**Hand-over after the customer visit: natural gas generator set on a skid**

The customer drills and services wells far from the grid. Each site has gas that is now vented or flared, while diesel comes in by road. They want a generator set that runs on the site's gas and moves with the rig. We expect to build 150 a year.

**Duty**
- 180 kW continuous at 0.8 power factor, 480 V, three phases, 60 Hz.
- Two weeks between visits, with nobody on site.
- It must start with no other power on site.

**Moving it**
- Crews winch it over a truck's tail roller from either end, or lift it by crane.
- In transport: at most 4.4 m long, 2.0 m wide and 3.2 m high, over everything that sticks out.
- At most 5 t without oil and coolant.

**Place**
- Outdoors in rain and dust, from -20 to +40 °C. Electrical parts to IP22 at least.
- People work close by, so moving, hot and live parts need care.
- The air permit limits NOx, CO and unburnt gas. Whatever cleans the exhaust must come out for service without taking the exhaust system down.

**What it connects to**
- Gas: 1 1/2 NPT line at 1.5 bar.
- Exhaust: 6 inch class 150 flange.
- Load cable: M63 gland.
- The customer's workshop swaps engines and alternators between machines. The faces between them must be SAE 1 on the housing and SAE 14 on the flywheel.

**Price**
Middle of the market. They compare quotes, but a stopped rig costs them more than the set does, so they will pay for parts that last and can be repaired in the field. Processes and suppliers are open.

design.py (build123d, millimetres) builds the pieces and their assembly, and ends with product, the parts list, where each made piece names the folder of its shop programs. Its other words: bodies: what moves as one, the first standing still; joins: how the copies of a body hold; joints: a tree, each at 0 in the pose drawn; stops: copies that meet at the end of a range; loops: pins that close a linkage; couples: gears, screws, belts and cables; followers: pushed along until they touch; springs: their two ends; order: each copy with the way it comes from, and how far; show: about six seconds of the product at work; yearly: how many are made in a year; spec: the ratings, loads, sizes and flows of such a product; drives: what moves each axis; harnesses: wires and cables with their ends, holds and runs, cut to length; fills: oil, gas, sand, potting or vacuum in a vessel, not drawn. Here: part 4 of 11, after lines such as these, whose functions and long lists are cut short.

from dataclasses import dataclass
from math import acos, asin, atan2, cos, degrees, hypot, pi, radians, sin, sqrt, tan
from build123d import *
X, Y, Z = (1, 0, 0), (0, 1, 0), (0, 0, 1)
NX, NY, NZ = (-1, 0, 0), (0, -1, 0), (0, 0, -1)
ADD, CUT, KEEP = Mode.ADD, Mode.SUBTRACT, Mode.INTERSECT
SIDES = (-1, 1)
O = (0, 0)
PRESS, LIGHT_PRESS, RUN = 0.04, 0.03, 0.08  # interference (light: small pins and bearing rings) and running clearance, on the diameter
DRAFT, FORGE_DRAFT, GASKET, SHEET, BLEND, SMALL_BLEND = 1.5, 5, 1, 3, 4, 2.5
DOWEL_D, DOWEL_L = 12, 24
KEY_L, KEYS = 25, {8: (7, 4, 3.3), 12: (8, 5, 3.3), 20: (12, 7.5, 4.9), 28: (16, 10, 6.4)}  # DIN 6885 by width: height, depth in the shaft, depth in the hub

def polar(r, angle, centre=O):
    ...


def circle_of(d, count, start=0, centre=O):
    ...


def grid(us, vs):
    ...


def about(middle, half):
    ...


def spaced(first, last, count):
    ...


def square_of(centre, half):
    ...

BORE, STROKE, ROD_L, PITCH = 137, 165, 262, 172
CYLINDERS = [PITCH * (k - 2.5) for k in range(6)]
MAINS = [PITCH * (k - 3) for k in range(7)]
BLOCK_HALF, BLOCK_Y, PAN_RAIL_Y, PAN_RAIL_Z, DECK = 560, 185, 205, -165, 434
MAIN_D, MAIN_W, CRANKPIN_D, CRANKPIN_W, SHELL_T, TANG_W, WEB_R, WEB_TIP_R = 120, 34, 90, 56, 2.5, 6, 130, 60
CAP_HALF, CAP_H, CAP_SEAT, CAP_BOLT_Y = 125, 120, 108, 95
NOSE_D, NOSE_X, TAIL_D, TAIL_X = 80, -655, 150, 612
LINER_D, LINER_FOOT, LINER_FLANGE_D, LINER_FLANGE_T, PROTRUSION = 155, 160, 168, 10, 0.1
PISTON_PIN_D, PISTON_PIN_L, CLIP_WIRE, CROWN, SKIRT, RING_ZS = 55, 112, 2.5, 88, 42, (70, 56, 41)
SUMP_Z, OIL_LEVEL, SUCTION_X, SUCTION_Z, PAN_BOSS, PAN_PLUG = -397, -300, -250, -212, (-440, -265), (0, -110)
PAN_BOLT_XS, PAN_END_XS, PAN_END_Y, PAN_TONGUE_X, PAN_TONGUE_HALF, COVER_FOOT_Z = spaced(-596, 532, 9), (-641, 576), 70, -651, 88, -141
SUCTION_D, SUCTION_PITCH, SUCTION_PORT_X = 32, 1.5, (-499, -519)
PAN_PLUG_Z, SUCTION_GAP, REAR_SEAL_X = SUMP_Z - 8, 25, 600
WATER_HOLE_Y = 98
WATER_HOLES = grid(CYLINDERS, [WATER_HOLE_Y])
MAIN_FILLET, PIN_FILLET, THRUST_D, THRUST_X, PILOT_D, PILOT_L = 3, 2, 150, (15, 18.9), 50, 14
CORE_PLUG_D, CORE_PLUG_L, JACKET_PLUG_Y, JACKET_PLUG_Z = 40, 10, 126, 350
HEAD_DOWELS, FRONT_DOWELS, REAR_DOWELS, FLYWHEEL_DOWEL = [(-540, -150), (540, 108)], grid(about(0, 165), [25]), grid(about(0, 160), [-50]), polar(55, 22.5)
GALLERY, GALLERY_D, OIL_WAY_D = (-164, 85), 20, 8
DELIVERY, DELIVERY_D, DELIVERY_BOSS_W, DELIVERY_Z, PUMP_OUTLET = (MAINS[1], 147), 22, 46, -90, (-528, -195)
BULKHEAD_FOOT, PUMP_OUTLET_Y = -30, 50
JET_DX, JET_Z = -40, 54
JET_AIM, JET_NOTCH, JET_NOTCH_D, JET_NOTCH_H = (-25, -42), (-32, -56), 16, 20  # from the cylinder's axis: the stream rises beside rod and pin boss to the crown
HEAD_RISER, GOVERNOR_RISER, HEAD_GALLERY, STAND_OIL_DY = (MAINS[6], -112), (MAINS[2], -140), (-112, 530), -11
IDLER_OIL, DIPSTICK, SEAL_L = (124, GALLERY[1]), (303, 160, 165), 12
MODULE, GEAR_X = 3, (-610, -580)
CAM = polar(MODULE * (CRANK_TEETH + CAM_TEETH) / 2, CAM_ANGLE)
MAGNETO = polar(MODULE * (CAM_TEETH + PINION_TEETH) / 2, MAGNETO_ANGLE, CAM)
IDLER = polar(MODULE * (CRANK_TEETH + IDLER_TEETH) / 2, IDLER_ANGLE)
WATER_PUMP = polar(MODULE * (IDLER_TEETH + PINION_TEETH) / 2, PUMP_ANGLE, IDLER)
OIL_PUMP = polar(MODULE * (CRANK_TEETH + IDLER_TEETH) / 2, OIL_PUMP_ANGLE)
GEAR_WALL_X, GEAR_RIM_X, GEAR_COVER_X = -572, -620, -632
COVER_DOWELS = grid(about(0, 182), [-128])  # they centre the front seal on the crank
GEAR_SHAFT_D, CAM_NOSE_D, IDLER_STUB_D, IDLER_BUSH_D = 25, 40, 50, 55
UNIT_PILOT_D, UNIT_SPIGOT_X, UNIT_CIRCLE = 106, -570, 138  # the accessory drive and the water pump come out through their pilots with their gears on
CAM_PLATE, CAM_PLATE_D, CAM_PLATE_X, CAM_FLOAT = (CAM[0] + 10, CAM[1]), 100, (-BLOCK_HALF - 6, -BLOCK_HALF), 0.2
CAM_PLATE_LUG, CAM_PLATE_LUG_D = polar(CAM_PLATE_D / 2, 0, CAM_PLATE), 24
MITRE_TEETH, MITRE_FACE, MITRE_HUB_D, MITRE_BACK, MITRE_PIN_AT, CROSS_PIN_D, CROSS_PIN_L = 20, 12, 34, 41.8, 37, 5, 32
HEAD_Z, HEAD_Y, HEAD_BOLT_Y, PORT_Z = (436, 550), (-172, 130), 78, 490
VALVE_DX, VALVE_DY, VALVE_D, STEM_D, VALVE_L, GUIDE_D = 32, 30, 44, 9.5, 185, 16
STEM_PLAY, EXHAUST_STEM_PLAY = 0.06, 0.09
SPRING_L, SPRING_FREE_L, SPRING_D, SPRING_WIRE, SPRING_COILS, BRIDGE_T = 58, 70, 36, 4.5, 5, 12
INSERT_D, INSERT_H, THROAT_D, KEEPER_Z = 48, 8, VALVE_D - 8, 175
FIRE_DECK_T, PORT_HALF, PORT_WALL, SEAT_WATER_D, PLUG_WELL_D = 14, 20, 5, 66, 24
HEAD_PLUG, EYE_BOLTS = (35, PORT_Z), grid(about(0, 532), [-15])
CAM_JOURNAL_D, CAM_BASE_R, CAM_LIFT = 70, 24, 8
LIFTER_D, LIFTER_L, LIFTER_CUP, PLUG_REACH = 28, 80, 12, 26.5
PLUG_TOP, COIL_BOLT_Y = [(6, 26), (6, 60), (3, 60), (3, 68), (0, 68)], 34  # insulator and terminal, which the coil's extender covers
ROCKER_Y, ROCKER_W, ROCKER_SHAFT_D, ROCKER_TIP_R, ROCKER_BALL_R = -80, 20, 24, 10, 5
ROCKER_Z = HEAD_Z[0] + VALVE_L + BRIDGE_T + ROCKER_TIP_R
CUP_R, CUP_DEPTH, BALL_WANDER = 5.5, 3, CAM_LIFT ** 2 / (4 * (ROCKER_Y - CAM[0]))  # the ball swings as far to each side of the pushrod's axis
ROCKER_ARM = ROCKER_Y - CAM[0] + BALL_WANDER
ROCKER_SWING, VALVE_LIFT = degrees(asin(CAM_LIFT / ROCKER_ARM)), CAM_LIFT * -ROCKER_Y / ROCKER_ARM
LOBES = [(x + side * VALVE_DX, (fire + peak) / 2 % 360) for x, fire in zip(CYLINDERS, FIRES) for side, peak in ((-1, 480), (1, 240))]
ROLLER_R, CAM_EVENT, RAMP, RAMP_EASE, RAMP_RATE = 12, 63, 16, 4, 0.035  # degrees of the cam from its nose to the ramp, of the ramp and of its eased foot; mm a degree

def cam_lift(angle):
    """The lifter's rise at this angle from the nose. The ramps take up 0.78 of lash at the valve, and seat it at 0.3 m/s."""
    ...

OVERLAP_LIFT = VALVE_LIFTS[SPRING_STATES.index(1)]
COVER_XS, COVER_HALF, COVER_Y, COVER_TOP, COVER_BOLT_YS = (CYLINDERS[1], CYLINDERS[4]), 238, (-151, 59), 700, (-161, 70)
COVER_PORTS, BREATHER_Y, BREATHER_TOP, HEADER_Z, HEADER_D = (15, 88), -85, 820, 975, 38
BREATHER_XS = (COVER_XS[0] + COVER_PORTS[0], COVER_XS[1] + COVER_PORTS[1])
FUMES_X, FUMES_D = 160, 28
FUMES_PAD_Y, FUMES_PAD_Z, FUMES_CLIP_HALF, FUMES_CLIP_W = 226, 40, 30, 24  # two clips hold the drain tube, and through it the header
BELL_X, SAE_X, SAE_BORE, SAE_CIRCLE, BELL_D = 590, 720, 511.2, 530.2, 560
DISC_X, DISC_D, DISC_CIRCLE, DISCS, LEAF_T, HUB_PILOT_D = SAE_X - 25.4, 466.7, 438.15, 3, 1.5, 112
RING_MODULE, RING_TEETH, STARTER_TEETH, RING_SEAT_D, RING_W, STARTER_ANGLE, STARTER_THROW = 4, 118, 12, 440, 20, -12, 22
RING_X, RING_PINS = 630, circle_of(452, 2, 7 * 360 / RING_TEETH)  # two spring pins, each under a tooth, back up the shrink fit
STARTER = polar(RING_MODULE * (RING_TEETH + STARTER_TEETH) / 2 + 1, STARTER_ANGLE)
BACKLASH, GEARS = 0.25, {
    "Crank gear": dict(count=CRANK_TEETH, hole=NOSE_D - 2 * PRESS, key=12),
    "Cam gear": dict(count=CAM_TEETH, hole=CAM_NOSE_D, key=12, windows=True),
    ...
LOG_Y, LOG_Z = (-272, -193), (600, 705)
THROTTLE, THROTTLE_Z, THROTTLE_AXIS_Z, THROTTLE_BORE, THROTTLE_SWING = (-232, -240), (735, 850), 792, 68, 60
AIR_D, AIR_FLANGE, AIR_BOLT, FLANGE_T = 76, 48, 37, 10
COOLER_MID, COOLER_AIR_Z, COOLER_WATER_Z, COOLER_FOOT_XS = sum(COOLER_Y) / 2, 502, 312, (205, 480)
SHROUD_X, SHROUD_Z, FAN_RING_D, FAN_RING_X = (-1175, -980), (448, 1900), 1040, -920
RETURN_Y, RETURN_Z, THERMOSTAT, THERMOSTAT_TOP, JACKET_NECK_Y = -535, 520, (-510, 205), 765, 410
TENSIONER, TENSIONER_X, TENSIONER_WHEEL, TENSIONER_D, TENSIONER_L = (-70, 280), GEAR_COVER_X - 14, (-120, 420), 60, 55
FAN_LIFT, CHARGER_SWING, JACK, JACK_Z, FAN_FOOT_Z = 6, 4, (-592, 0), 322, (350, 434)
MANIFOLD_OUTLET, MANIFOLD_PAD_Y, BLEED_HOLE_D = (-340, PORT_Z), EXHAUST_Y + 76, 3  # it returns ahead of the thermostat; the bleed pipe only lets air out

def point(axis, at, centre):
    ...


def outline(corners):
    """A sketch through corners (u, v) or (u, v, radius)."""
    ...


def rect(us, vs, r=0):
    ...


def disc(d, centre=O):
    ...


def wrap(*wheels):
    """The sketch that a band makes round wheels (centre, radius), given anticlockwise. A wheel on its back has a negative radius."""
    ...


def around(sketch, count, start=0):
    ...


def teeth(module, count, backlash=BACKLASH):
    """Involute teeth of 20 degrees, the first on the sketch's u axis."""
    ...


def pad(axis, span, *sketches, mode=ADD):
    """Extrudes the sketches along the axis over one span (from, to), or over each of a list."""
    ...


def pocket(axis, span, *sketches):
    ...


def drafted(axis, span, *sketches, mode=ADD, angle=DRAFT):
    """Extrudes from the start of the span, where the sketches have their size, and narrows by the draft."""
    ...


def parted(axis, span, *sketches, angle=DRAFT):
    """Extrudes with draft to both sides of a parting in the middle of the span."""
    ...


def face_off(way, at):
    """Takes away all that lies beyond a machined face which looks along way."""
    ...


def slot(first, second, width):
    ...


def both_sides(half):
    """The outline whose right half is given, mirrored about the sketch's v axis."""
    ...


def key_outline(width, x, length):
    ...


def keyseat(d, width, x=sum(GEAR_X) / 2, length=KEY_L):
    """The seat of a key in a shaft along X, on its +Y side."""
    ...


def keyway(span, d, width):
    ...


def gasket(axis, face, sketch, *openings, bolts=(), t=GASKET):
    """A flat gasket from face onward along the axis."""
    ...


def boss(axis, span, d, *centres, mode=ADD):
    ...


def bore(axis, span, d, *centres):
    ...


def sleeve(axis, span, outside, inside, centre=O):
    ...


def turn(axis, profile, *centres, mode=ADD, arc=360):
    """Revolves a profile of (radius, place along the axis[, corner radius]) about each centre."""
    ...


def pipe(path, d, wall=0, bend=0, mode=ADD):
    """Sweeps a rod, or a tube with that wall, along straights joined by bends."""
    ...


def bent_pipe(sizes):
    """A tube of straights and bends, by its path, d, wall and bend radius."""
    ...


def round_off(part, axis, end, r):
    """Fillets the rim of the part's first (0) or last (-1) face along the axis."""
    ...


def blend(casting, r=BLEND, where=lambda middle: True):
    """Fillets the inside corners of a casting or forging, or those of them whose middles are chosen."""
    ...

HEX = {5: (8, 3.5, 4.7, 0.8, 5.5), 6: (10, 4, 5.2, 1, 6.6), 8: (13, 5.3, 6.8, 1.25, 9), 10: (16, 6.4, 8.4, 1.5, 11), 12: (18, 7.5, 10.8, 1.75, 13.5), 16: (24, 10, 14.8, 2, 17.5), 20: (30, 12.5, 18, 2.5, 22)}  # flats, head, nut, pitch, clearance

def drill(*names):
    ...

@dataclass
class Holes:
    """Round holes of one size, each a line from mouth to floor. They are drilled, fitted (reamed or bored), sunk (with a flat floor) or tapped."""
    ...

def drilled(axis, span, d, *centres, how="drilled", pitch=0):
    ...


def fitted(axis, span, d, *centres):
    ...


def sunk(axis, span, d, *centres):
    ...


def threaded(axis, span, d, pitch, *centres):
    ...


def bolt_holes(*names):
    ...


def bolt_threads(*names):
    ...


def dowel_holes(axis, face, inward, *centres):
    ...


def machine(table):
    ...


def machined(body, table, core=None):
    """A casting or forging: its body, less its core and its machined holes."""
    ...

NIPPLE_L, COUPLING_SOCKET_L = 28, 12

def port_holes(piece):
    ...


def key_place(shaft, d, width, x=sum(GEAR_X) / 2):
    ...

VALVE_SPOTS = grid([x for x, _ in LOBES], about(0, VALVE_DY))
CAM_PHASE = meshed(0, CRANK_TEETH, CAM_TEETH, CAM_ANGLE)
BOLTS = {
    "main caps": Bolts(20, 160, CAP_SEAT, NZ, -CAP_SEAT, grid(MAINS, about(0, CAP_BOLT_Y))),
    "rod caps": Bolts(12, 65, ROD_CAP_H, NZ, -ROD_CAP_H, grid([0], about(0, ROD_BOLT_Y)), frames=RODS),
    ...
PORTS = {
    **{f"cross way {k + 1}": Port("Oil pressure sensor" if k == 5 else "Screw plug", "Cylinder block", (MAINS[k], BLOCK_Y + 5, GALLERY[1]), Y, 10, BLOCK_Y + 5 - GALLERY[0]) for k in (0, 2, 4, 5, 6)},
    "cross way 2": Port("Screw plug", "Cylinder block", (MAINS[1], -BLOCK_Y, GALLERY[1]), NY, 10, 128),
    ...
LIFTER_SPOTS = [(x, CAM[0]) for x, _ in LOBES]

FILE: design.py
def make_piston_pin():
    with BuildPart() as p:
        sleeve(X, about(0, PISTON_PIN_L / 2 - 0.1), PISTON_PIN_D - RUN / 2, 28)
        chamfer(p.edges().filter_by(GeomType.CIRCLE), 1)
    return p.part


def make_pin_circlip():
    with BuildPart() as p:
        turn(X, disc(CLIP_WIRE, (PISTON_PIN_D / 2, 0)), arc=320)
    return p.part


def lip_seal(inside, outside):
    with BuildPart() as p:
        turn(X, [(inside / 2, 0), (outside / 2, 0), (outside / 2, 12), (outside / 2 - 3, 12), (outside / 2 - 3, 3), (inside / 2 + 3, 3), (inside / 2 + 3, 9), (inside / 2, 9)])
    return p.part


def make_front_seal():
    return lip_seal(NOSE_D, 100)


def make_rear_seal():
    return lip_seal(TAIL_D, 180)


def starter_flange():
    first, second = BOLTS["starter"].centres
    return [wrap((STARTER, 57), (ear, 16)) for ear in (first, second)]


STAY_PAD = ((BELL_X + 4, SAE_X - 36), (-300, -200), (-60, 150))


def flywheel_housing_body():
    r, inner, (xs, ys, zs) = BELL_D / 2, SAE_BORE / 2, STAY_PAD
    with BuildPart() as p:
        turn(X, [(0, BELL_X), (r - 11, BELL_X, 16), (r - 8, SAE_X - 34, 6), (r - 1, SAE_X - 28, 3), (r, SAE_X), (0, SAE_X)])
        drafted(X, (BELL_X + 10, BLOCK_HALF + GASKET), rear_face(-2))
        pocket(X, (BLOCK_HALF, BELL_X), rect(about(0, 220), (PAN_RAIL_Z - 10, PAN_RAIL_Z)))
        pad(X, (BELL_X, RING_X + 35), *starter_flange())
        pad(Y, ys, rect(xs, zs, 14))
        boss(Z, (inner, r), 34, PORTS["speed sensor"].at[:2])
        bore(Y, (ys[0], ys[0] + 18), 34, (640, 128))
        turn(X, [(0, BELL_X + 14), (inner - 6, BELL_X + 14, 10), (inner - 2.5, SAE_X), (0, SAE_X)], mode=CUT)
    return p.part


def rear_face(foot=0):
    """The face on which the flywheel housing meets the block."""
    low = PAN_RAIL_Z + foot
    return outline([(-PAN_RAIL_Y, low), (PAN_RAIL_Y, low), (PAN_RAIL_Y, -155), (BLOCK_Y, -130, 20), (BLOCK_Y, 120, 30), (100, 230, 20), (-BLOCK_Y, 230, 40), (-BLOCK_Y, -130, 20), (-PAN_RAIL_Y, -155)])


FLYWHEEL_HOUSING_HOLES = {
    "pilot": fitted(X, (SAE_X, RING_X + RING_W - 4), SAE_BORE),
    "seal bore": fitted(X, (BELL_X + 14, BLOCK_HALF), 180),
    "starter bore": fitted(X, (BELL_X, RING_X + 24), 70, STARTER),
    "dowel holes": dowel_holes(X, BLOCK_HALF, 1, *REAR_DOWELS),
    **port_holes("Flywheel housing"),
    **bolt_holes("flywheel housing"),
    **bolt_threads("adaptor", "starter", "stay foot", "pan rear"),
}


def make_flywheel_housing():  # SAE 1 housing
    return machined(flywheel_housing_body(), FLYWHEEL_HOUSING_HOLES)


def make_rear_gasket():
    return gasket(X, BLOCK_HALF, rear_face(), disc(184), disc(CAM_JOURNAL_D + 2, CAM), *(disc(DOWEL_D + 0.5, c) for c in REAR_DOWELS), bolts=["flywheel housing"])


RING_SEAT_R, FLYWHEEL_R = RING_SEAT_D / 2 + PRESS, 247.5
FLYWHEEL = [(PILOT_D / 2, TAIL_X), (95, TAIL_X), (110, RING_X - 10), (RING_SEAT_R - 10, RING_X - 10), (RING_SEAT_R, RING_X), (RING_SEAT_R, RING_X + RING_W), (FLYWHEEL_R, RING_X + RING_W),
            (FLYWHEEL_R, DISC_X + 10), (DISC_D / 2, DISC_X + 10), (DISC_D / 2, DISC_X), (165, DISC_X), (155, TAIL_X + 50, 8), (95, TAIL_X + 50), (85, TAIL_X + 30), (PILOT_D / 2, TAIL_X + 30)]
FLYWHEEL_HOLES = {
    "dowel hole": dowel_holes(X, TAIL_X, 1, FLYWHEEL_DOWEL),
    "pin holes": drilled(X, (RING_X + RING_W, RING_X + CROSS_PIN_L + 2), CROSS_PIN_D, *RING_PINS),
    **bolt_holes("flywheel"),
    **bolt_threads("disc to flywheel"),
}
RING_GEAR_HOLES = {"pin holes": drilled(X, (RING_X, RING_X + RING_W), CROSS_PIN_D, *RING_PINS)}


def make_flywheel():  # SAE 14 flywheel
    with BuildPart() as p:
        turn(X, FLYWHEEL)
        machine(FLYWHEEL_HOLES)
    return p.part


def gear_windows(count):
    return {"windows": sunk(X, GEAR_X, round(MODULE * count / 5), *circle_of(round(0.55 * MODULE * count), 4, 45))}


def spur_gear(count, hole, key=0, module=MODULE, span=GEAR_X, windows=False):
    with BuildPart() as p:
        pad(X, span, teeth(module, count))
        bore(X, span, hole)
        if key:
            keyway(span, round(hole), key)
        if windows:
            machine(gear_windows(count))
    return p.part


def parallel_key(width, length=KEY_L):
    with BuildPart() as p:
        pad(Y, (0, KEYS[width][0]), key_outline(width, 0, length))
    return p.part


def make_timing_key():
    return parallel_key(12)


def make_drive_key():
    return parallel_key(8)


def make_ring_gear():
    return machined(spur_gear(**GEARS["Ring gear"]), RING_GEAR_HOLES)


STARTER_SOLENOID, STARTER_STUD_X = polar(82, 48, STARTER), 370
STARTER_STUDS = circle_of(36, 2, 0, STARTER_SOLENOID)  # battery, motor

STARTER_RELAY, STARTER_RELAY_X = polar(46, 110, STARTER_SOLENOID), (385, 435)  # the starter's own relay feeds the solenoid from the battery stud


def make_starter():
    with BuildPart() as p:
        turn(X, [(0, 270), (57, 270, 12), (57, BELL_X), (34.9, BELL_X), (34.9, RING_X - 24), (0, RING_X - 24)], STARTER)
        pad(X, (BELL_X - 14, BELL_X), *starter_flange())
        turn(X, [(0, STARTER_STUD_X), (32, STARTER_STUD_X, 3), (32, 520, 10), (0, 520)], STARTER_SOLENOID)
        boss(X, (STARTER_STUD_X - 22, STARTER_STUD_X), 12, *STARTER_STUDS)
        boss(X, STARTER_RELAY_X, 36, STARTER_RELAY)
        boss(X, (STARTER_RELAY_X[0] - 10, STARTER_RELAY_X[0]), 5, STARTER_RELAY)
        bore(X, (BELL_X - 70, RING_X), 20, STARTER)
        drill("starter")
    return p.part


def make_starter_pinion():
    with BuildPart() as p:
        pad(X, (0, RING_W), teeth(RING_MODULE, STARTER_TEETH))
        boss(X, (-80, 0), 20 - RUN)
    return p.part


def sump(inset):
    top, floor, lean = PAN_RAIL_Z - GASKET, SUMP_Z + max(inset - 1, 0), tan(radians(DRAFT))
    front, rear, half = GEAR_COVER_X + 4 + inset, PAN_END_XS[1] - 14 - inset, BLOCK_Y - inset
    with BuildPart() as p:
        pad(Y, about(0, BLOCK_Y + 5), outline([(front, top), (front + 4, floor + 100, 45 - inset), (inset / 2 - 500, floor + 100, 60 + inset), (inset / 2 - 400, floor, 80 - inset),
                                               (440, floor, 200), (rear - 5, floor + 55, 50 - inset), (rear, top)]))
        pad(X, (front - 5, rear + 5), both_sides([(half, top), (half - 300 * lean, top - 300)]), mode=KEEP)
        fillet([e for e in p.edges() if abs(e.center().Y) > 100 and e.center().Z < top - 1], 36 - inset)
    return p.part


PAN_EDGE = [(BELL_X - 1, PAN_RAIL_Y, 10), (GEAR_COVER_X, PAN_RAIL_Y, 10), (GEAR_COVER_X, PAN_TONGUE_HALF, 4), (PAN_TONGUE_X, PAN_TONGUE_HALF, 6)]
PAN_FLANGE, PAN_BOLTS = outline(PAN_EDGE + [(x, -y, r) for x, y, r in PAN_EDGE[::-1]]), ("pan", "pan corners", "pan front", "pan rear")


def oil_pan_body():
    with BuildPart() as p:
        add(sump(0))
        drafted(Z, (PAN_RAIL_Z - GASKET, PAN_RAIL_Z - 12), PAN_FLANGE)
        boss(Y, (-BLOCK_Y - 8, -BLOCK_Y + 7), 44, PAN_BOSS)
        drafted(Z, (SUMP_Z + 2, PAN_PLUG_Z), disc(48, PAN_PLUG))
        boss(Y, (-BLOCK_Y - 6, -BLOCK_Y + 8), 30, PORTS["level vent"].at[::2], PORTS["oil level"].at[::2])
        add(sump(8), mode=CUT)
        blend(p.part)
    return p.part


OIL_PAN_HOLES = {"drain": threaded(Z, (PAN_PLUG_Z, SUMP_Z + 8), 24, 1.5, PAN_PLUG), **port_holes("Oil pan"), **bolt_holes(*PAN_BOLTS)}


def make_oil_pan():
    return machined(oil_pan_body(), OIL_PAN_HOLES)


def make_pan_gasket():
    return gasket(Z, PAN_RAIL_Z - GASKET, PAN_FLANGE, rect((GEAR_RIM_X, BLOCK_HALF - 4), about(0, BLOCK_Y - 8), 5), bolts=PAN_BOLTS)


def make_pan_plug():
    with BuildPart() as p:
        turn(Y, [(0, 14), (12, 14), (12, 0), (14.5, 0), (14.5, -4), (0, -4)])
        pad(Y, (-13, -4), outline(circle_of(25, 6)))
    return p.part


def make_oil_pump():
    with BuildPart() as p:
        pad(X, (-557, SUCTION_PORT_X[0]), wrap((OIL_PUMP, 36), ((0, SUCTION_Z - 8), 36)))
        pad(Z, (-CAP_H - 12, -CAP_H), rect(about(MAINS[0], MAIN_W / 2), about(0, 64), 8))
        pad(Z, (OIL_PUMP[1], -CAP_H), rect(about(MAINS[0], MAIN_W / 2), about(0, 30)))
        boss(Y, (0, PUMP_OUTLET_Y), 46, PUMP_OUTLET)
        bore(X, (-557, -505), GEAR_SHAFT_D + RUN, OIL_PUMP)
        bore(X, SUCTION_PORT_X, SUCTION_D, (0, SUCTION_Z))
        bore(X, (-538, SUCTION_PORT_X[1]), 28, (0, SUCTION_Z))  # the way through the gears
        drill("oil pump")
        machine(port_holes("Oil pump"))
    return p.part


def unit_shaft(end):
    with BuildPart() as p:
        boss(X, (GEAR_X[0], end), GEAR_SHAFT_D)
        keyseat(GEAR_SHAFT_D, 8)
    return p.part


def make_oil_pump_shaft():
    return unit_shaft(-505)


SUCTION_PIPE = dict(path=[(SUCTION_PORT_X[1], 0, SUCTION_Z), (SUCTION_X, 0, SUCTION_Z), (SUCTION_X, 0, SUMP_Z + 55)], d=SUCTION_D, wall=3, bend=64)


def make_suction_pipe():
    return bent_pipe(SUCTION_PIPE)


def make_suction_bell():
    with BuildPart() as p:
        turn(Z, [(63, 0), (65, 0), (65, 12), (19, 30), (19, 50), (16, 50), (16, 28), (63, 10)])
    return p.part


def coupled_end(name):
    """Where a tube ends in the coupling of this port, whose nut draws a cutting ring onto it."""
    return tuple(Vector(PORTS[name].at) + Vector(PORTS[name].way) * (NIPPLE_L - COUPLING_SOCKET_L))


DELIVERY_PIPE = dict(path=[coupled_end("pump outlet"), point(Y, DELIVERY[1], PUMP_OUTLET), (*DELIVERY, PUMP_OUTLET[1]), coupled_end("delivery")], d=DELIVERY_D, wall=1.5, bend=44)


def make_delivery_pipe():
    return bent_pipe(DELIVERY_PIPE)


def make_piston_jet():
    tip = (JET_AIM[0] - JET_DX, JET_AIM[1] - GALLERY[0])
    nozzle = [(0, 6, -5), (0, 24, -5), (0, 30, 26), (0, 64, 64), (1, 94, 93), (*tip, 100), (*tip, 112)]
    with BuildPart() as p:
        turn(Z, [(0, -10), (9, -10), (9, 0), (5, 0), (5, 11), (0, 11)])
        pad(Z, (-16, -10), outline(circle_of(16, 6)))
        pipe(nozzle, 5, bend=6)
        bore(Z, (-7, 11), 6)
        pipe([(0, 0, -5), *nozzle[1:]], 2.5, bend=6, mode=CUT)
    return p.part


def make_dipstick():
    with BuildPart() as p:
        screw_in("Dipstick", 22)
        turn(Z, [(0, 8), (6, 8), (6, 130), (9, 130), (9, 146, 3), (0, 146)])
        sleeve(Y, about(0, 3), 40, 28, (0, 163))
        pad(Z, (OIL_LEVEL - 40 - DIPSTICK[2], 0), rect(about(0, 3), about(0, 0.5)))
    return p.part


# ---- Gear train
def gear_case(inset=0, foot=0):
    corner = 20 - inset / 2
    band = wrap(((inset + corner - PAN_RAIL_Y, PAN_RAIL_Z - 20), corner), ((PAN_RAIL_Y - inset - corner, PAN_RAIL_Z - 20), corner), (WATER_PUMP, 80 - inset), (CAM, 176 - inset), (MAGNETO, 80 - inset))
    return band & rect(about(0, 500), (PAN_RAIL_Z + foot, 500))


def support_bosses(d, foot):
    """The two bosses within the gear housing's rim that take the bolts of the front support. They run down to the pan's flange, and take its corner bolts."""
    low, high = BOLTS["front support"].centres[2:]
    right = wrap((low, d / 2), ((BLOCK_Y, PAN_RAIL_Z), d / 2), ((300, PAN_RAIL_Z), d / 2), ((300, high[1]), d / 2), (high, d / 2))
    return [side & gear_case(10, foot) for side in (right, -right.mirror(Plane.YZ))]


def gear_housing_body():
    with BuildPart() as p:
        drafted(X, (-BLOCK_HALF - GASKET, GEAR_RIM_X), gear_case(-1.5, -3), rect(about(JACK[1], 16), (285, JACK_Z + 3), 5))
        drafted(X, (GEAR_RIM_X, GEAR_WALL_X), gear_case(22, -8), mode=CUT)
        drafted(X, (GEAR_WALL_X, GEAR_RIM_X), *support_bosses(36, -2.5))
        drafted(X, (GEAR_WALL_X, GEAR_X[1] + 2), *(disc(22, c) for c in (*BOLTS["accessory drive"].centres[::2], BOLTS["water pump"].centres[1])))
        face_off(NZ, PAN_RAIL_Z)
        pocket(X, (GEAR_RIM_X, -BLOCK_HALF), rect(about(JACK[1], 17), (JACK_Z, JACK_Z + 5)))
        blend(p.part)
    return p.part


GEAR_WALL = (-BLOCK_HALF, GEAR_WALL_X)
GEAR_HOUSING_HOLES = {
    "crank opening": sunk(X, GEAR_WALL, 104),
    "cam opening": sunk(X, GEAR_WALL, CAM_JOURNAL_D + 2, CAM),
    "thrust plate seat": sunk(X, (-BLOCK_HALF, CAM_PLATE_X[0] - 0.15), CAM_PLATE_D + 0.4, CAM_PLATE),
    "thrust plate lug seat": sunk(X, (-BLOCK_HALF, CAM_PLATE_X[0] - 0.15), CAM_PLATE_LUG_D + 0.4, CAM_PLATE_LUG),
    "oil pump opening": sunk(X, GEAR_WALL, 40, OIL_PUMP),
    "unit pilots": fitted(X, (-BLOCK_HALF, GEAR_WALL_X - BLEND), UNIT_PILOT_D, MAGNETO, WATER_PUMP),
    "idler stub seat": fitted(X, GEAR_WALL, IDLER_STUB_D, IDLER),
    "dowel holes": fitted(X, GEAR_WALL, DOWEL_D, *FRONT_DOWELS),
    "cover dowel holes": dowel_holes(X, GEAR_RIM_X, 1, *COVER_DOWELS),
    **bolt_holes("gear housing"),
    **bolt_threads("gear cover", "front support", "accessory drive", "water pump", "aux pump", "charger", "fan tensioner", "guard ear", "pan corners"),
}


def make_gear_housing():
    return machined(gear_housing_body(), GEAR_HOUSING_HOLES)


def make_housing_gasket():
    return gasket(X, -BLOCK_HALF - GASKET, gear_case(), disc(106), wrap((CAM_PLATE, CAM_PLATE_D / 2 + 0.5), (CAM_PLATE_LUG, CAM_PLATE_LUG_D / 2 + 0.5)), disc(42, OIL_PUMP), disc(IDLER_STUB_D + 1, IDLER), *(disc(UNIT_PILOT_D + 1, c) for c in (MAGNETO, WATER_PUMP)),
                  *(disc(DOWEL_D + 0.5, c) for c in FRONT_DOWELS), bolts=["gear housing", "accessory drive", "water pump"])


DOME_ROOM = [(0, GEAR_RIM_X - GASKET), (46, GEAR_RIM_X - GASKET), (45, -658, 4), (34, -658, 6), (32, -698, 6), (0, -698)]


def gear_cover_body():
    with BuildPart() as p:
        drafted(X, (GEAR_RIM_X - GASKET, GEAR_COVER_X), gear_case(0, -3))
        turn(X, [(0, GEAR_COVER_X), (57, GEAR_COVER_X), (56, -668, 8), (44, -668, 3), (42, -708, 12), (0, -708)], MAGNETO)
        turn(X, [(0, GEAR_COVER_X + 1), (40, GEAR_COVER_X + 1), (40, GEAR_COVER_X), (33, GEAR_COVER_X, 5), (32, TENSIONER_X), (0, TENSIONER_X)], TENSIONER)
        drafted(X, (GEAR_COVER_X, PAN_TONGUE_X), rect(about(0, PAN_TONGUE_HALF), (PAN_RAIL_Z - 10, COVER_FOOT_Z), 6))
        turn(X, DOME_ROOM, MAGNETO, mode=CUT)
        face_off(NZ, PAN_RAIL_Z)
        blend(p.part)
    return p.part


COVER_BOLTS = ("gear cover", "guard ear", "front support", "aux pump", "charger", "fan tensioner")
GEAR_COVER_HOLES = {"seal bore": fitted(X, (GEAR_RIM_X, GEAR_COVER_X), 100), "dowel holes": fitted(X, (GEAR_RIM_X, GEAR_COVER_X), DOWEL_D, *COVER_DOWELS), **bolt_holes(*COVER_BOLTS), **bolt_threads("tensioner", "pan front")}


def make_gear_cover():
    return machined(gear_cover_body(), GEAR_COVER_HOLES)


def make_cover_gasket():
    return gasket(X, GEAR_RIM_X - GASKET, gear_case(), gear_case(22, -8) - support_bosses(34, -8), *(disc(DOWEL_D + 0.5, c) for c in COVER_DOWELS), bolts=COVER_BOLTS)


def make_crank_gear():
    return spur_gear(**GEARS["Crank gear"])


def make_cam_gear():
    return spur_gear(**GEARS["Cam gear"])


def make_idler_gear():
    return spur_gear(**GEARS["Idler gear"])


def make_idler_bush():
    with BuildPart() as p:
        sleeve(X, GEAR_X, IDLER_BUSH_D, IDLER_STUB_D)
    return p.part


def make_oil_pump_gear():
    return spur_gear(**GEARS["Oil pump gear"])


def make_accessory_gear():
    return spur_gear(**GEARS["Accessory gear"])


STUB_RECESS_R, STUB_RECESS_X, IDLER_STUB_HOLES = 20.5, -BLOCK_HALF - 2, {"oil outlet": drilled(Y, (IDLER_STUB_D / 2, 8), 4, (sum(GEAR_X) / 2, 0))}


def make_idler_stub():
    """It is centred in the gear housing and bolted to the block. Its recess takes the oil at any angle and passes it along the bolt."""
    r, seat, front = (IDLER_STUB_D - RUN) / 2, BOLTS["idler stub"].seat, GEAR_X[0]
    with BuildPart() as p:
        turn(X, [(8.75, STUB_RECESS_X), (STUB_RECESS_R, STUB_RECESS_X), (STUB_RECESS_R, -BLOCK_HALF), (r - 0.5, -BLOCK_HALF), (r, -BLOCK_HALF - 1),
                 (r, front - 0.2), (34, front - 0.2), (34, front - 7), (17, front - 7), (17, seat), (8.75, seat)])
        machine(IDLER_STUB_HOLES)
    return p.part


def make_idler_washer():
    with BuildPart() as p:
        sleeve(X, (GEAR_X[1] + 0.1, GEAR_WALL_X), 68, IDLER_STUB_D)
    return p.part


def cam_point(angle):
    """Where the roller touches the cam at this angle from the nose."""
    reach, slope = CAM_BASE_R + ROLLER_R + cam_lift(angle), degrees(cam_lift(angle + 0.05) - cam_lift(angle - 0.05)) / 0.1
    return polar(-ROLLER_R, 90 + angle - degrees(atan2(slope, reach)), polar(reach, 90 + angle))


def cam_lobe(angle):
    flanks = [Vector(cam_point(at)) for at in spaced(*about(0, CAM_EVENT + RAMP + 1), 81)]
    heel = Edge.make_three_point_arc(flanks[-1], (0, -CAM_BASE_R), flanks[0])
    return Rot(0, 0, angle) * Face(Wire([Edge.make_spline(flanks), heel]))


CAM_END, LOBE_W, CAM_NECK_D, CAM_COLLAR_D, CAM_GROOVE_D = MAINS[-1] + 30, 22, 50, CAM_JOURNAL_D - 2, CAM_JOURNAL_D - 8
CAM_NECK = (CAM_PLATE_X[0] - CAM_FLOAT / 2, CAM_PLATE_X[1] + CAM_FLOAT / 2)
CAMSHAFT_HOLES = {"end room drain": drilled(X, (CAM_END, MAINS[-1] - 16), 5, (0, -26))}
CAM_JOURNALS = [(CAM_NECK[1], MAINS[0] + 16), *(about(x, 20) for x in MAINS[1:-1]), (MAINS[-1] - 16, CAM_END)]
CAM_GROOVES = [about(x, 3) for x, _ in (GOVERNOR_RISER, HEAD_RISER)]  # they pass the oil on to the risers


def make_camshaft():
    with BuildPart() as p:
        boss(X, (GEAR_X[0], CAM_END), CAM_NOSE_D + PRESS)
        boss(X, (GEAR_X[1], CAM_NECK[0]), CAM_COLLAR_D)
        boss(X, CAM_NECK, CAM_NECK_D)
        for span in CAM_JOURNALS:
            boss(X, span, CAM_JOURNAL_D - RUN)
        pocket(X, CAM_GROOVES, disc(CAM_JOURNAL_D + 2) - disc(CAM_GROOVE_D))
        for x, angle in LOBES:
            pad(X, about(x, LOBE_W / 2), cam_lobe(angle))
        add(key_place(Rot(CAM_PHASE, 0, 0), CAM_NOSE_D, 12) * make_timing_key(), mode=CUT)
        machine(CAMSHAFT_HOLES)
    return p.part


def make_cam_thrust_plate():
    """It forks the camshaft's neck and lies between block and gear housing, where its lug keeps it from turning."""
    with BuildPart() as p:
        boss(X, CAM_PLATE_X, CAM_PLATE_D, CAM_PLATE)
        boss(X, CAM_PLATE_X, CAM_PLATE_LUG_D, CAM_PLATE_LUG)
        pocket(X, CAM_PLATE_X, slot(CAM, polar(CAM_PLATE_D, 180, CAM), CAM_NECK_D + 1))
    return p.part


# ---- Head and valve gear
def make_head_gasket():
    span = (DECK, HEAD_Z[0])
    with BuildPart() as p:
        pad(Z, span, rect(about(0, BLOCK_HALF), HEAD_Y, 10))
        bore(Z, (DECK, DECK + PROTRUSION), LINER_FLANGE_D + 1, *grid(CYLINDERS, [0]))
        bore(Z, span, BORE + 2, *grid(CYLINDERS, [0]))
        bore(Z, span, 22, *LIFTER_SPOTS)
        bore(Z, span, OIL_WAY_D, HEAD_RISER)
        bore(Z, span, DOWEL_D + 0.2, *HEAD_DOWELS)
        bore(Z, span, 16, *WATER_HOLES)
        drill("head")
    return p.part


def head_body():
    with BuildPart() as p:
        pad(Z, HEAD_Z, rect(about(0, BLOCK_HALF), HEAD_Y, 10))
    return p.part


def deck_water():
    """The water over one fire deck. It comes in beside the exhaust port, and runs round the plug and the four seats and through the bridges between them."""
    floor, roof, seats = HEAD_Z[0] + FIRE_DECK_T, PORT_Z - PORT_HALF - PORT_WALL, grid(about(0, VALVE_DX), about(0, VALVE_DY))
    with BuildPart() as p:
        pad(Z, (floor, roof), slot(O, (0, WATER_HOLE_Y), 20), rect(about(0, 62), (-62, 58)), disc(24, (42, -60)), *(disc(SEAT_WATER_D, c) for c in seats))
        bore(Z, (floor, roof), THROAT_D + 2 * PORT_WALL, *seats)
        turn(Z, [(0, floor), (PLUG_WELL_D / 2, floor), (PLUG_WELL_D / 2 + PORT_WALL, roof), (0, roof)], mode=CUT)
    return p.part


def head_core():
    face, top = HEAD_Z
    inlet = outline([(-17, HEAD_Y[0]), (17, HEAD_Y[0]), (17, -78, 10), (-17, -42, 6), (-17, 46, 14), (-49, 46, 14), (-49, -58, 20), (-17, -92, 10)])
    exhaust = outline([(17, HEAD_Y[1]), (17, -46, 14), (49, -46, 14), (49, HEAD_Y[1])])
    walls = outline([(-26, -120), (26, -120), (26, -70, 6), (60, -57, 10), (60, 120), (-16, 120), (-16, 69, 6), (-60, 69, 20), (-60, -62, 20), (-26, -96, 6)])
    columns = [disc(38, c) for c in BOLTS["head"].centres + EYE_BOLTS]
    towers = [disc(GUIDE_D + 14, c) for c in VALVE_SPOTS] + [disc(PLUG_WELL_D + 12, (x, 0)) for x in CYLINDERS]
    with BuildPart() as p:
        pad(Z, (face + FIRE_DECK_T, top - 16), rect(about(0, 544), (-103, 103), 10) - [Pos(x, 0) * walls for x in CYLINDERS] - columns)  # water between the cylinders
        pad(Z, (PORT_Z + PORT_HALF + PORT_WALL + 1, top - 16), rect(about(0, 494), (-58, 103)) + [disc(24, (x + 54, -60)) for x in CYLINDERS] - columns - towers)  # water over the ports, round guides and plug wells
        with Locations(grid(CYLINDERS, [0])):
            add(deck_water())
        pad(Y, (92, 116), rect(about(THERMOSTAT[0], 26), about(PORT_Z, 26), 10))
        pocket(Z, HEAD_Z, columns[1])
        bore(Z, (top - 25, top), 18, *grid(CYLINDERS, COVER_BOLT_YS[1:]))
        pad(Z, about(PORT_Z, PORT_HALF), *(Pos(x, 0) * port for x in CYLINDERS for port in (inlet, exhaust)))
    return p.part


HEAD_HOLES = {
    "valve throats": sunk(Z, (HEAD_Z[0], PORT_Z - 10), THROAT_D, *VALVE_SPOTS),
    "insert seats": fitted(Z, (HEAD_Z[0], HEAD_Z[0] + INSERT_H), INSERT_D, *VALVE_SPOTS),
    "guide bores": fitted(Z, (HEAD_Z[1], PORT_Z + 19), GUIDE_D, *VALVE_SPOTS),
    "plug wells": sunk(Z, (HEAD_Z[1], HEAD_Z[0] + PLUG_REACH), PLUG_WELL_D, *grid(CYLINDERS, [0])),
    "spark plug threads": threaded(Z, (HEAD_Z[0], HEAD_Z[0] + PLUG_REACH), 14, 1.25, *grid(CYLINDERS, [0])),
    "pushrod holes": drilled(Z, HEAD_Z, 18, *LIFTER_SPOTS),
    "water holes": drilled(Z, (HEAD_Z[0], HEAD_Z[0] + 15), 16, *WATER_HOLES),
    "water outlet": sunk(Y, (HEAD_Y[1], 115), 44, (THERMOSTAT[0], PORT_Z)),
    **{f"{end} core plug seat": fitted(X, (side * BLOCK_HALF, side * 543), CORE_PLUG_D, HEAD_PLUG) for end, side in zip(("front", "rear"), SIDES)},
    "oil gallery": drilled(X, about(0, BLOCK_HALF), OIL_WAY_D, HEAD_GALLERY),
    "oil riser": drilled(Z, (HEAD_Z[0], HEAD_GALLERY[1]), 7, HEAD_RISER),
    "ways to the rocker stands": Holes(5, [((x, ROCKER_Y + STAND_OIL_DY + 3, HEAD_Z[1] + 3), (x, *HEAD_GALLERY)) for x in CYLINDERS]),
    "dowel holes": dowel_holes(Z, HEAD_Z[0], 1, *HEAD_DOWELS),
    **port_holes("Cylinder head"),
    **bolt_holes("head"),
    **bolt_threads("rocker stands", "valve covers", "inlet manifold", "exhaust manifold", "thermostat housing"),
}


def make_cylinder_head():
    return machined(head_body(), HEAD_HOLES, head_core())


SEAT = [(VALVE_D / 2 + 0.2, 0), (VALVE_D / 2 + 0.2, 1.8), (THROAT_D / 2, 6)]


def make_seat_insert():
    r = INSERT_D / 2 + PRESS
    with BuildPart() as p:
        turn(Z, [*SEAT, (THROAT_D / 2, INSERT_H), (r - 0.6, INSERT_H), (r, INSERT_H - 1.5), (r, 0)])
    return p.part


def make_valve_guide():
    r = (GUIDE_D + PRESS) / 2
    with BuildPart() as p:
        turn(Z, [(STEM_D / 2, -40), (r - 1, -40), (r, -37), (r, 20), (r - 2, 22), (STEM_D / 2, 22)])
    return p.part


def poppet(play):
    r, stem = VALVE_D / 2, (STEM_D - play) / 2
    keeper = [(stem, KEEPER_Z - 1.5), (stem - 0.6, KEEPER_Z - 1.5), (stem - 0.6, KEEPER_Z + 1.5), (stem, KEEPER_Z + 1.5)]
    with BuildPart() as p:
        turn(Z, [O, (r, 0), (r, 2), (r - 4, 6), (stem, 10, 10), *keeper, (stem, VALVE_L - 0.6), (stem - 0.6, VALVE_L), (0, VALVE_L)])
    return p.part


def make_valve():  # inlet valves are of hardened chromium steel
    return poppet(STEM_PLAY)


def make_exhaust_valve():
    return poppet(EXHAUST_STEM_PLAY)


def valve_spring(length):
    with BuildPart() as p:
        sleeve(Z, (0, length), SPRING_D, SPRING_D - 2 * SPRING_WIRE)
    return p.part


def make_valve_spring():
    return valve_spring(SPRING_L)


def make_open_valve_spring():
    return valve_spring(SPRING_L - VALVE_LIFT)


def make_overlap_valve_spring():
    return valve_spring(SPRING_L - OVERLAP_LIFT)


def make_valve_rotator():
    """Its skirt hangs over the guide and keeps the oil off the stem."""
    stem, bead = (STEM_D - STEM_PLAY) / 2, about(KEEPER_Z - (HEAD_Z[1] - HEAD_Z[0] + SPRING_L), 1.5)
    with BuildPart() as p:
        turn(Z, [(stem, -6), (10, -6), (10, -40), (11, -40), (11, -6), (13, -6), (13, 0), (19, 0), (19, 6, 2), (stem + 2, 6), (stem + 2, -4), (stem + 1, -4), (stem + 1, 6), (stem, 6), (stem, bead[1]), (stem - 0.5, bead[1]), (stem, bead[0])])
        pocket(Z, (-4, 6), *around(rect((0, stem + 1.5), about(0, 0.4)), 4))  # slits of the collet
    return p.part


def bridge_body():
    with BuildPart() as p:
        pad(X, about(0, 9), both_sides([(40, -4, 2), (40, 6, 3), (14, BRIDGE_T)]))
    return p.part


BRIDGE_HOLES = {"stem sockets": sunk(Z, (-4, 0), STEM_D + 0.2, *grid([0], about(0, VALVE_DY)))}


def make_valve_bridge():
    return machined(bridge_body(), BRIDGE_HOLES)


def make_lifter():
    with BuildPart() as p:
        boss(Z, (12, LIFTER_L), LIFTER_D - RUN)
        boss(X, about(0, 7), 2 * ROLLER_R, (0, ROLLER_R))
        boss(Z, (LIFTER_L - 28, LIFTER_L - 8), 5.8, (0, -LIFTER_D / 2))  # guide key
        bore(Z, (LIFTER_L - LIFTER_CUP, LIFTER_L), 12.1)
    return p.part


PUSHROD_L = ROCKER_Z + sqrt((CUP_R - ROCKER_BALL_R) ** 2 - BALL_WANDER ** 2) - CUP_R - (CAM[1] + CAM_BASE_R + LIFTER_L - LIFTER_CUP)  # to the floor of its cup


def make_pushrod():
    with BuildPart() as p:
        turn(Z, [O, (6, 0, 2), (6, PUSHROD_L + CUP_DEPTH), (0, PUSHROD_L + CUP_DEPTH)])
        with Locations((0, 0, PUSHROD_L + CUP_R)):
            Sphere(CUP_R, mode=CUT)
    return p.part


ADJUSTER_Z = (8, 21)


def rocker_body():
    tip = -ROCKER_Y
    with BuildPart() as p:
        pad(X, about(0, 6), outline([(-ROCKER_ARM, ADJUSTER_Z[0] + 1), (-36, ADJUSTER_Z[0] + 1, 8), (0, -14), (tip, 0), (tip, 9), (0, 25, 40), (-ROCKER_ARM, ADJUSTER_Z[1] - 2)]))
        boss(X, about(0, ROCKER_W / 2), 40)
        boss(X, about(0, 8), 2 * ROCKER_TIP_R, (tip, 0))
        boss(Z, ADJUSTER_Z, 19, (0, -ROCKER_ARM))
    return p.part


ROCKER_HOLES = {"shaft bore": fitted(X, (ROCKER_W / 2, -ROCKER_W / 2), ROCKER_SHAFT_D), "adjuster thread": threaded(Z, ADJUSTER_Z[::-1], 10, 1, (0, -ROCKER_ARM))}


def make_rocker():
    return machined(rocker_body(), ROCKER_HOLES)


def make_lash_adjuster():
    nut = ADJUSTER_Z[1]
    with BuildPart() as p:
        Sphere(ROCKER_BALL_R)
        boss(Z, (0, nut + 9), 10)
        pad(Z, (nut, nut + 5), outline(circle_of(16, 6)))
        pocket(Z, (nut + 6.5, nut + 9), rect(about(0, 6), about(0, 0.8)))
    return p.part


STAND_FOOT, STAND_TOP, STAND_HALF, STAND_SLOT_Z = HEAD_Z[1] - ROCKER_Z, BOLTS["rocker stands"].seat - ROCKER_Z, 54, -25
ROCKER_SLOTS = [about(side * VALVE_DX, ROCKER_W / 2 + 0.1) for side in SIDES]
STAND_BOLTS = [(x - CYLINDERS[0], 0) for x, _ in BOLTS["rocker stands"].centres[:2]]


def rocker_stand_body():
    with BuildPart() as p:
        parted(Y, about(0, 19), both_sides([(26, STAND_FOOT - 2), (26, -62, 10), (STAND_HALF, -36, 10), (STAND_HALF, STAND_TOP + 2, 4)]))
        face_off(NZ, STAND_FOOT)
        face_off(Z, STAND_TOP)
    return p.part


ROCKER_STAND_HOLES = {
    "bolt holes": drilled(Z, (STAND_FOOT, STAND_TOP), 11, *STAND_BOLTS),
    "oil way": sunk(Z, (STAND_FOOT, 1), OIL_WAY_D, (0, STAND_OIL_DY)),
    "shaft bore": fitted(X, (STAND_HALF, -STAND_HALF), ROCKER_SHAFT_D),
}


def make_rocker_stand():
    with BuildPart() as p:
        add(rocker_stand_body())
        machine(ROCKER_STAND_HOLES)
        pocket(Y, about(0, 19), *(rect(xs, (STAND_SLOT_Z, STAND_TOP)) for xs in ROCKER_SLOTS))
    return p.part


SHAFT_GROOVE = (grid(about(0, VALVE_DX + 3), [0]), 4, 1.5 - ROCKER_SHAFT_D / 2)  # ends, width and floor of the oil groove from the stand to both rockers
ROCKER_SHAFT_HOLES = {"bolt holes": drilled(Z, (ROCKER_SHAFT_D / 2, -ROCKER_SHAFT_D / 2), 10.2, *STAND_BOLTS)}


def make_rocker_shaft():
    ends, width, floor = SHAFT_GROOVE
    with BuildPart() as p:
        boss(X, about(0, STAND_HALF), ROCKER_SHAFT_D - RUN / 2)
        chamfer(p.edges().filter_by(GeomType.CIRCLE), 1)
        machine(ROCKER_SHAFT_HOLES)
        pocket(Y, (-ROCKER_SHAFT_D, floor), slot(*ends, width))
    return p.part


WELLS, WELL_D, COVER_FOOT = grid((-PITCH, 0, PITCH), [0]), 25, HEAD_Z[1] + GASKET
COVER_LUGS = [rect(about(x, 16), (COVER_BOLT_YS[0] - 10, COVER_BOLT_YS[1] + 11), 9) for x, _ in WELLS]
COVER_BOLT_SPOTS, COIL_BOLT_SPOTS = grid([x for x, _ in WELLS], COVER_BOLT_YS), grid([x for x, _ in WELLS], [COIL_BOLT_Y])


def cover_plan(inset):
    return rect(about(0, COVER_HALF + 2 - inset), (COVER_Y[0] - 1 + inset, COVER_Y[1] + 2 - inset), 22 - inset)


def cover_dome(inset, top):
    with BuildPart() as p:
        drafted(Z, (COVER_FOOT, top), cover_plan(inset))
        round_off(p, Z, -1, 14 - inset)
    return p.part


def valve_cover_body():
    roof = COVER_TOP - 8
    with BuildPart() as p:
        add(cover_dome(0, COVER_TOP))
        drafted(Z, (COVER_FOOT, BOLTS["valve covers"].seat), *COVER_LUGS)
        add(cover_dome(6, roof), mode=CUT)
        drafted(Z, (roof, COVER_FOOT), *(disc(41, c) for c in WELLS))
        drafted(Z, (roof, roof - 12), *(disc(17, c) for c in COIL_BOLT_SPOTS))
        drafted(Z, (roof, roof - 8), *(disc(54, c) for c in grid(COVER_PORTS, [BREATHER_Y])))
    return p.part


VALVE_COVER_HOLES = {
    "spark plug wells": drilled(Z, (COVER_FOOT, COVER_TOP), WELL_D, *WELLS),
    "bolt holes": drilled(Z, (COVER_FOOT, BOLTS["valve covers"].seat), 9, *COVER_BOLT_SPOTS),
    "breather and filler ports": threaded(Z, (COVER_TOP, COVER_TOP - 16), 36, 2, *grid(COVER_PORTS, [BREATHER_Y])),
    "coil threads": threaded(Z, (COVER_TOP, COVER_TOP - 12), 6, 1, *COIL_BOLT_SPOTS),
}


def make_valve_cover():
    return machined(valve_cover_body(), VALVE_COVER_HOLES)


def make_valve_cover_gasket():
    ties = [disc(34, c) + rect(about(c[0], 5), (0, COVER_Y[1])) for c in WELLS]
    return gasket(Z, HEAD_Z[1], cover_plan(0) + COVER_LUGS, cover_plan(7) - ties, *(disc(WELL_D + 1, c) for c in WELLS), *(disc(9.5, c) for c in COVER_BOLT_SPOTS))


def make_spark_plug():
    with BuildPart() as p:
        turn(Z, [(0, -PLUG_REACH), (7, -PLUG_REACH), (7, 0), (10, 0), (10, 12), (6, 12), *PLUG_TOP[1:]])
        pad(Z, (12, 22), outline(circle_of(18.5, 6)))
    return p.part


def make_ignition_coil():
    socket = [(r, HEAD_Z[0] + PLUG_REACH + z - COVER_TOP) for r, z in PLUG_TOP[::-1]]
    with BuildPart() as p:
        turn(Z, [*socket, (11, socket[-1][1]), (11, -20), (12.3, -16), (12.3, 0), (25, 0), (25, 62, 8), (9, 62), (9, 74), (0, 74)])
        pad(Z, (0, 6), wrap((O, 26), ((0, COIL_BOLT_Y), 9)))
        bore(Z, (0, 6), 6.6, (0, COIL_BOLT_Y))
    return p.part


def make_breather():
    top = BREATHER_TOP - COVER_TOP
    with BuildPart() as p:
        turn(Z, [(13, -14), (18, -14), (18, 0), (26, 0), (26, 18), (38, 22, 4), (38, top - 14, 8), (27, top - 12), (27, top),
                 (HEADER_D / 2 + 4, top), (HEADER_D / 2 + 4, top - SEAL_L), (HEADER_D / 2 + 0.5, top - SEAL_L), (HEADER_D / 2 + 0.5, top - 25), (13, top - 25)])
    return p.part


def make_oil_filler_cap():
    with BuildPart() as p:
        turn(Z, [(0, -14), (18, -14), (18, 0), (26, 0), (26, 12, 4), (0, 12)])
        pad(Z, (12, 26), rect(about(0, 5), about(0, 22), 4))
    return p.part


BREATHER_HEADER = dict(path=[(FAN_RING_X + 40, 0, HEADER_Z), (BREATHER_XS[1], 0, HEADER_Z), (BREATHER_XS[1], 0, BREATHER_TOP - 25)], d=HEADER_D, wall=2, bend=76)  # its front end is open to the fan
BREATHER_HEADER_HOLES = {"branch holes": drilled(Z, (HEADER_Z - HEADER_D, HEADER_Z), 22, (BREATHER_XS[0], 0), (FUMES_X, 0))}


def make_breather_header():
    return machined(bent_pipe(BREATHER_HEADER), BREATHER_HEADER_HOLES)


def header_cope(y):
    return {"cope": drilled(X, about(0, HEADER_D / 2), HEADER_D, (y, HEADER_Z))}


def make_breather_branch():
    with BuildPart() as p:
        sleeve(Z, (BREATHER_TOP - 25, HEADER_Z - 8), HEADER_D, HEADER_D - 4)
        machine(header_cope(0))
    return p.part

FUMES_TUBE = dict(path=[(0, BREATHER_Y, HEADER_Z - 10), (0, BREATHER_Y, 745), *((0, MANIFOLD_PAD_Y + FUMES_D / 2, z) for z in (745, 400)), *((0, FUMES_PAD_Y + FUMES_D / 2, z) for z in (120, -150))], d=FUMES_D, wall=2, bend=70)


def make_fumes_drain_tube():
    return machined(bent_pipe(FUMES_TUBE), header_cope(BREATHER_Y))


def make_fumes_tube_clip():
    span = about(0, FUMES_CLIP_W / 2 - 2)
    with BuildPart() as p:
        pad(Y, (0, SHEET), rect(about(0, FUMES_CLIP_HALF + 10), span, 4))
        for width, mode in ((FUMES_D + 2 * SHEET, ADD), (FUMES_D, CUT)):
            pad(Z, span, slot(O, (0, FUMES_D / 2), width), mode=mode)
        face_off(NY, 0)
        bore(Y, (0, SHEET), HEX[8][4], *grid(about(0, FUMES_CLIP_HALF), [0]))
    return p.part


# ---- Air and gas
def air_face(centre=O):
    return rect(about(centre[0], AIR_FLANGE), about(centre[1], AIR_FLANGE), 11)


def air_flange(axis, span, centre):
    pad(axis, span, air_face(centre))


def make_flange_gasket():
    return gasket(Z, 0, air_face(), disc(THROTTLE_BORE), *(disc(9.5, c) for c in square_of(O, AIR_BOLT)))


def water_face():
    """The two-bolt flange at each end of the aftercooler."""
    first, second = (wrap(((COOLER_MID, COOLER_WATER_Z), 40), (ear, 12)) for ear in BOLTS["water inlet"].centres)
    return first + second


def make_water_gasket():
    return gasket(X, 0, water_face(), disc(46, (COOLER_MID, COOLER_WATER_Z)), bolts=["water inlet"])


def passage(duct):
    """The core of a cast duct, which leaves a wall of 6."""
    with BuildPart() as p:
        pipe(**duct | {"d": duct["d"] - 12})
    return p.part


LOG_MID = sum(LOG_Y) / 2
RUNNERS = [[(x, HEAD_Y[0] - GASKET, PORT_Z), (x, LOG_MID, PORT_Z), (x, LOG_MID, LOG_Z[0] + 12)] for x in CYLINDERS]
INLET_FLANGES = [rect(about(x, 66), about(PORT_Z, 34), 18) for x in CYLINDERS]


def inlet_log(inset):
    low, high = LOG_Z[0] + inset, LOG_Z[1] - inset
    front, rear = inset - 540, 470 - inset
    with BuildPart() as p:
        parted(Y, (LOG_Y[0] + inset, LOG_Y[1] - inset), outline([(front, low, 18 - inset), (rear, low, 18 - inset), (rear, high - 10, 25), (THROTTLE[0], high + 12, 300), (-400, high, 200), (front, high - 50, 25)]))
        round_off(p, Y, 0, 12 - inset)
        round_off(p, Y, -1, 12 - inset)
    return p.part


def inlet_manifold_body():
    low, high = LOG_Z
    with BuildPart() as p:
        add(inlet_log(0))
        drafted(Y, (LOG_Y[0], LOG_Y[0] - 3), rect((-335, -135), (low + 30, low + 85), 6), *(rect((-40, 230), about(z, 4), 3) for z in (low + 35, low + 65)), angle=10)  # name pad and ribs
        boss(Z, (high - 20, THROTTLE_Z[0]), 76, (THROTTLE[0], LOG_MID))
        air_flange(Z, (THROTTLE_Z[0] - 14, THROTTLE_Z[0]), THROTTLE)
        pad(Y, (HEAD_Y[0] - 12, HEAD_Y[0] - GASKET), *INLET_FLANGES)
        for runner in RUNNERS:
            pipe(runner, 56, bend=40)
        blend(p.part, SMALL_BLEND, lambda middle: middle.Z < LOG_Z[1] - 15)
    return p.part


def inlet_manifold_core():
    with BuildPart() as p:
        add(inlet_log(7))
        for runner in RUNNERS:
            pipe(runner, 42, bend=40)
        boss(Z, (LOG_Z[1] - 25, THROTTLE_Z[0]), 58, (THROTTLE[0], LOG_MID - 2))
    return p.part


INLET_MANIFOLD_HOLES = bolt_holes("inlet manifold") | bolt_threads("throttle body")


def make_inlet_manifold():
    return machined(inlet_manifold_body(), INLET_MANIFOLD_HOLES, inlet_manifold_core())


def make_inlet_gasket():
    strip = rect(about(0, CYLINDERS[-1]), about(PORT_Z, 10)) + INLET_FLANGES
    return gasket(Y, HEAD_Y[0] - GASKET, strip, *(disc(44, (x, PORT_Z)) for x in CYLINDERS), bolts=["inlet manifold"])
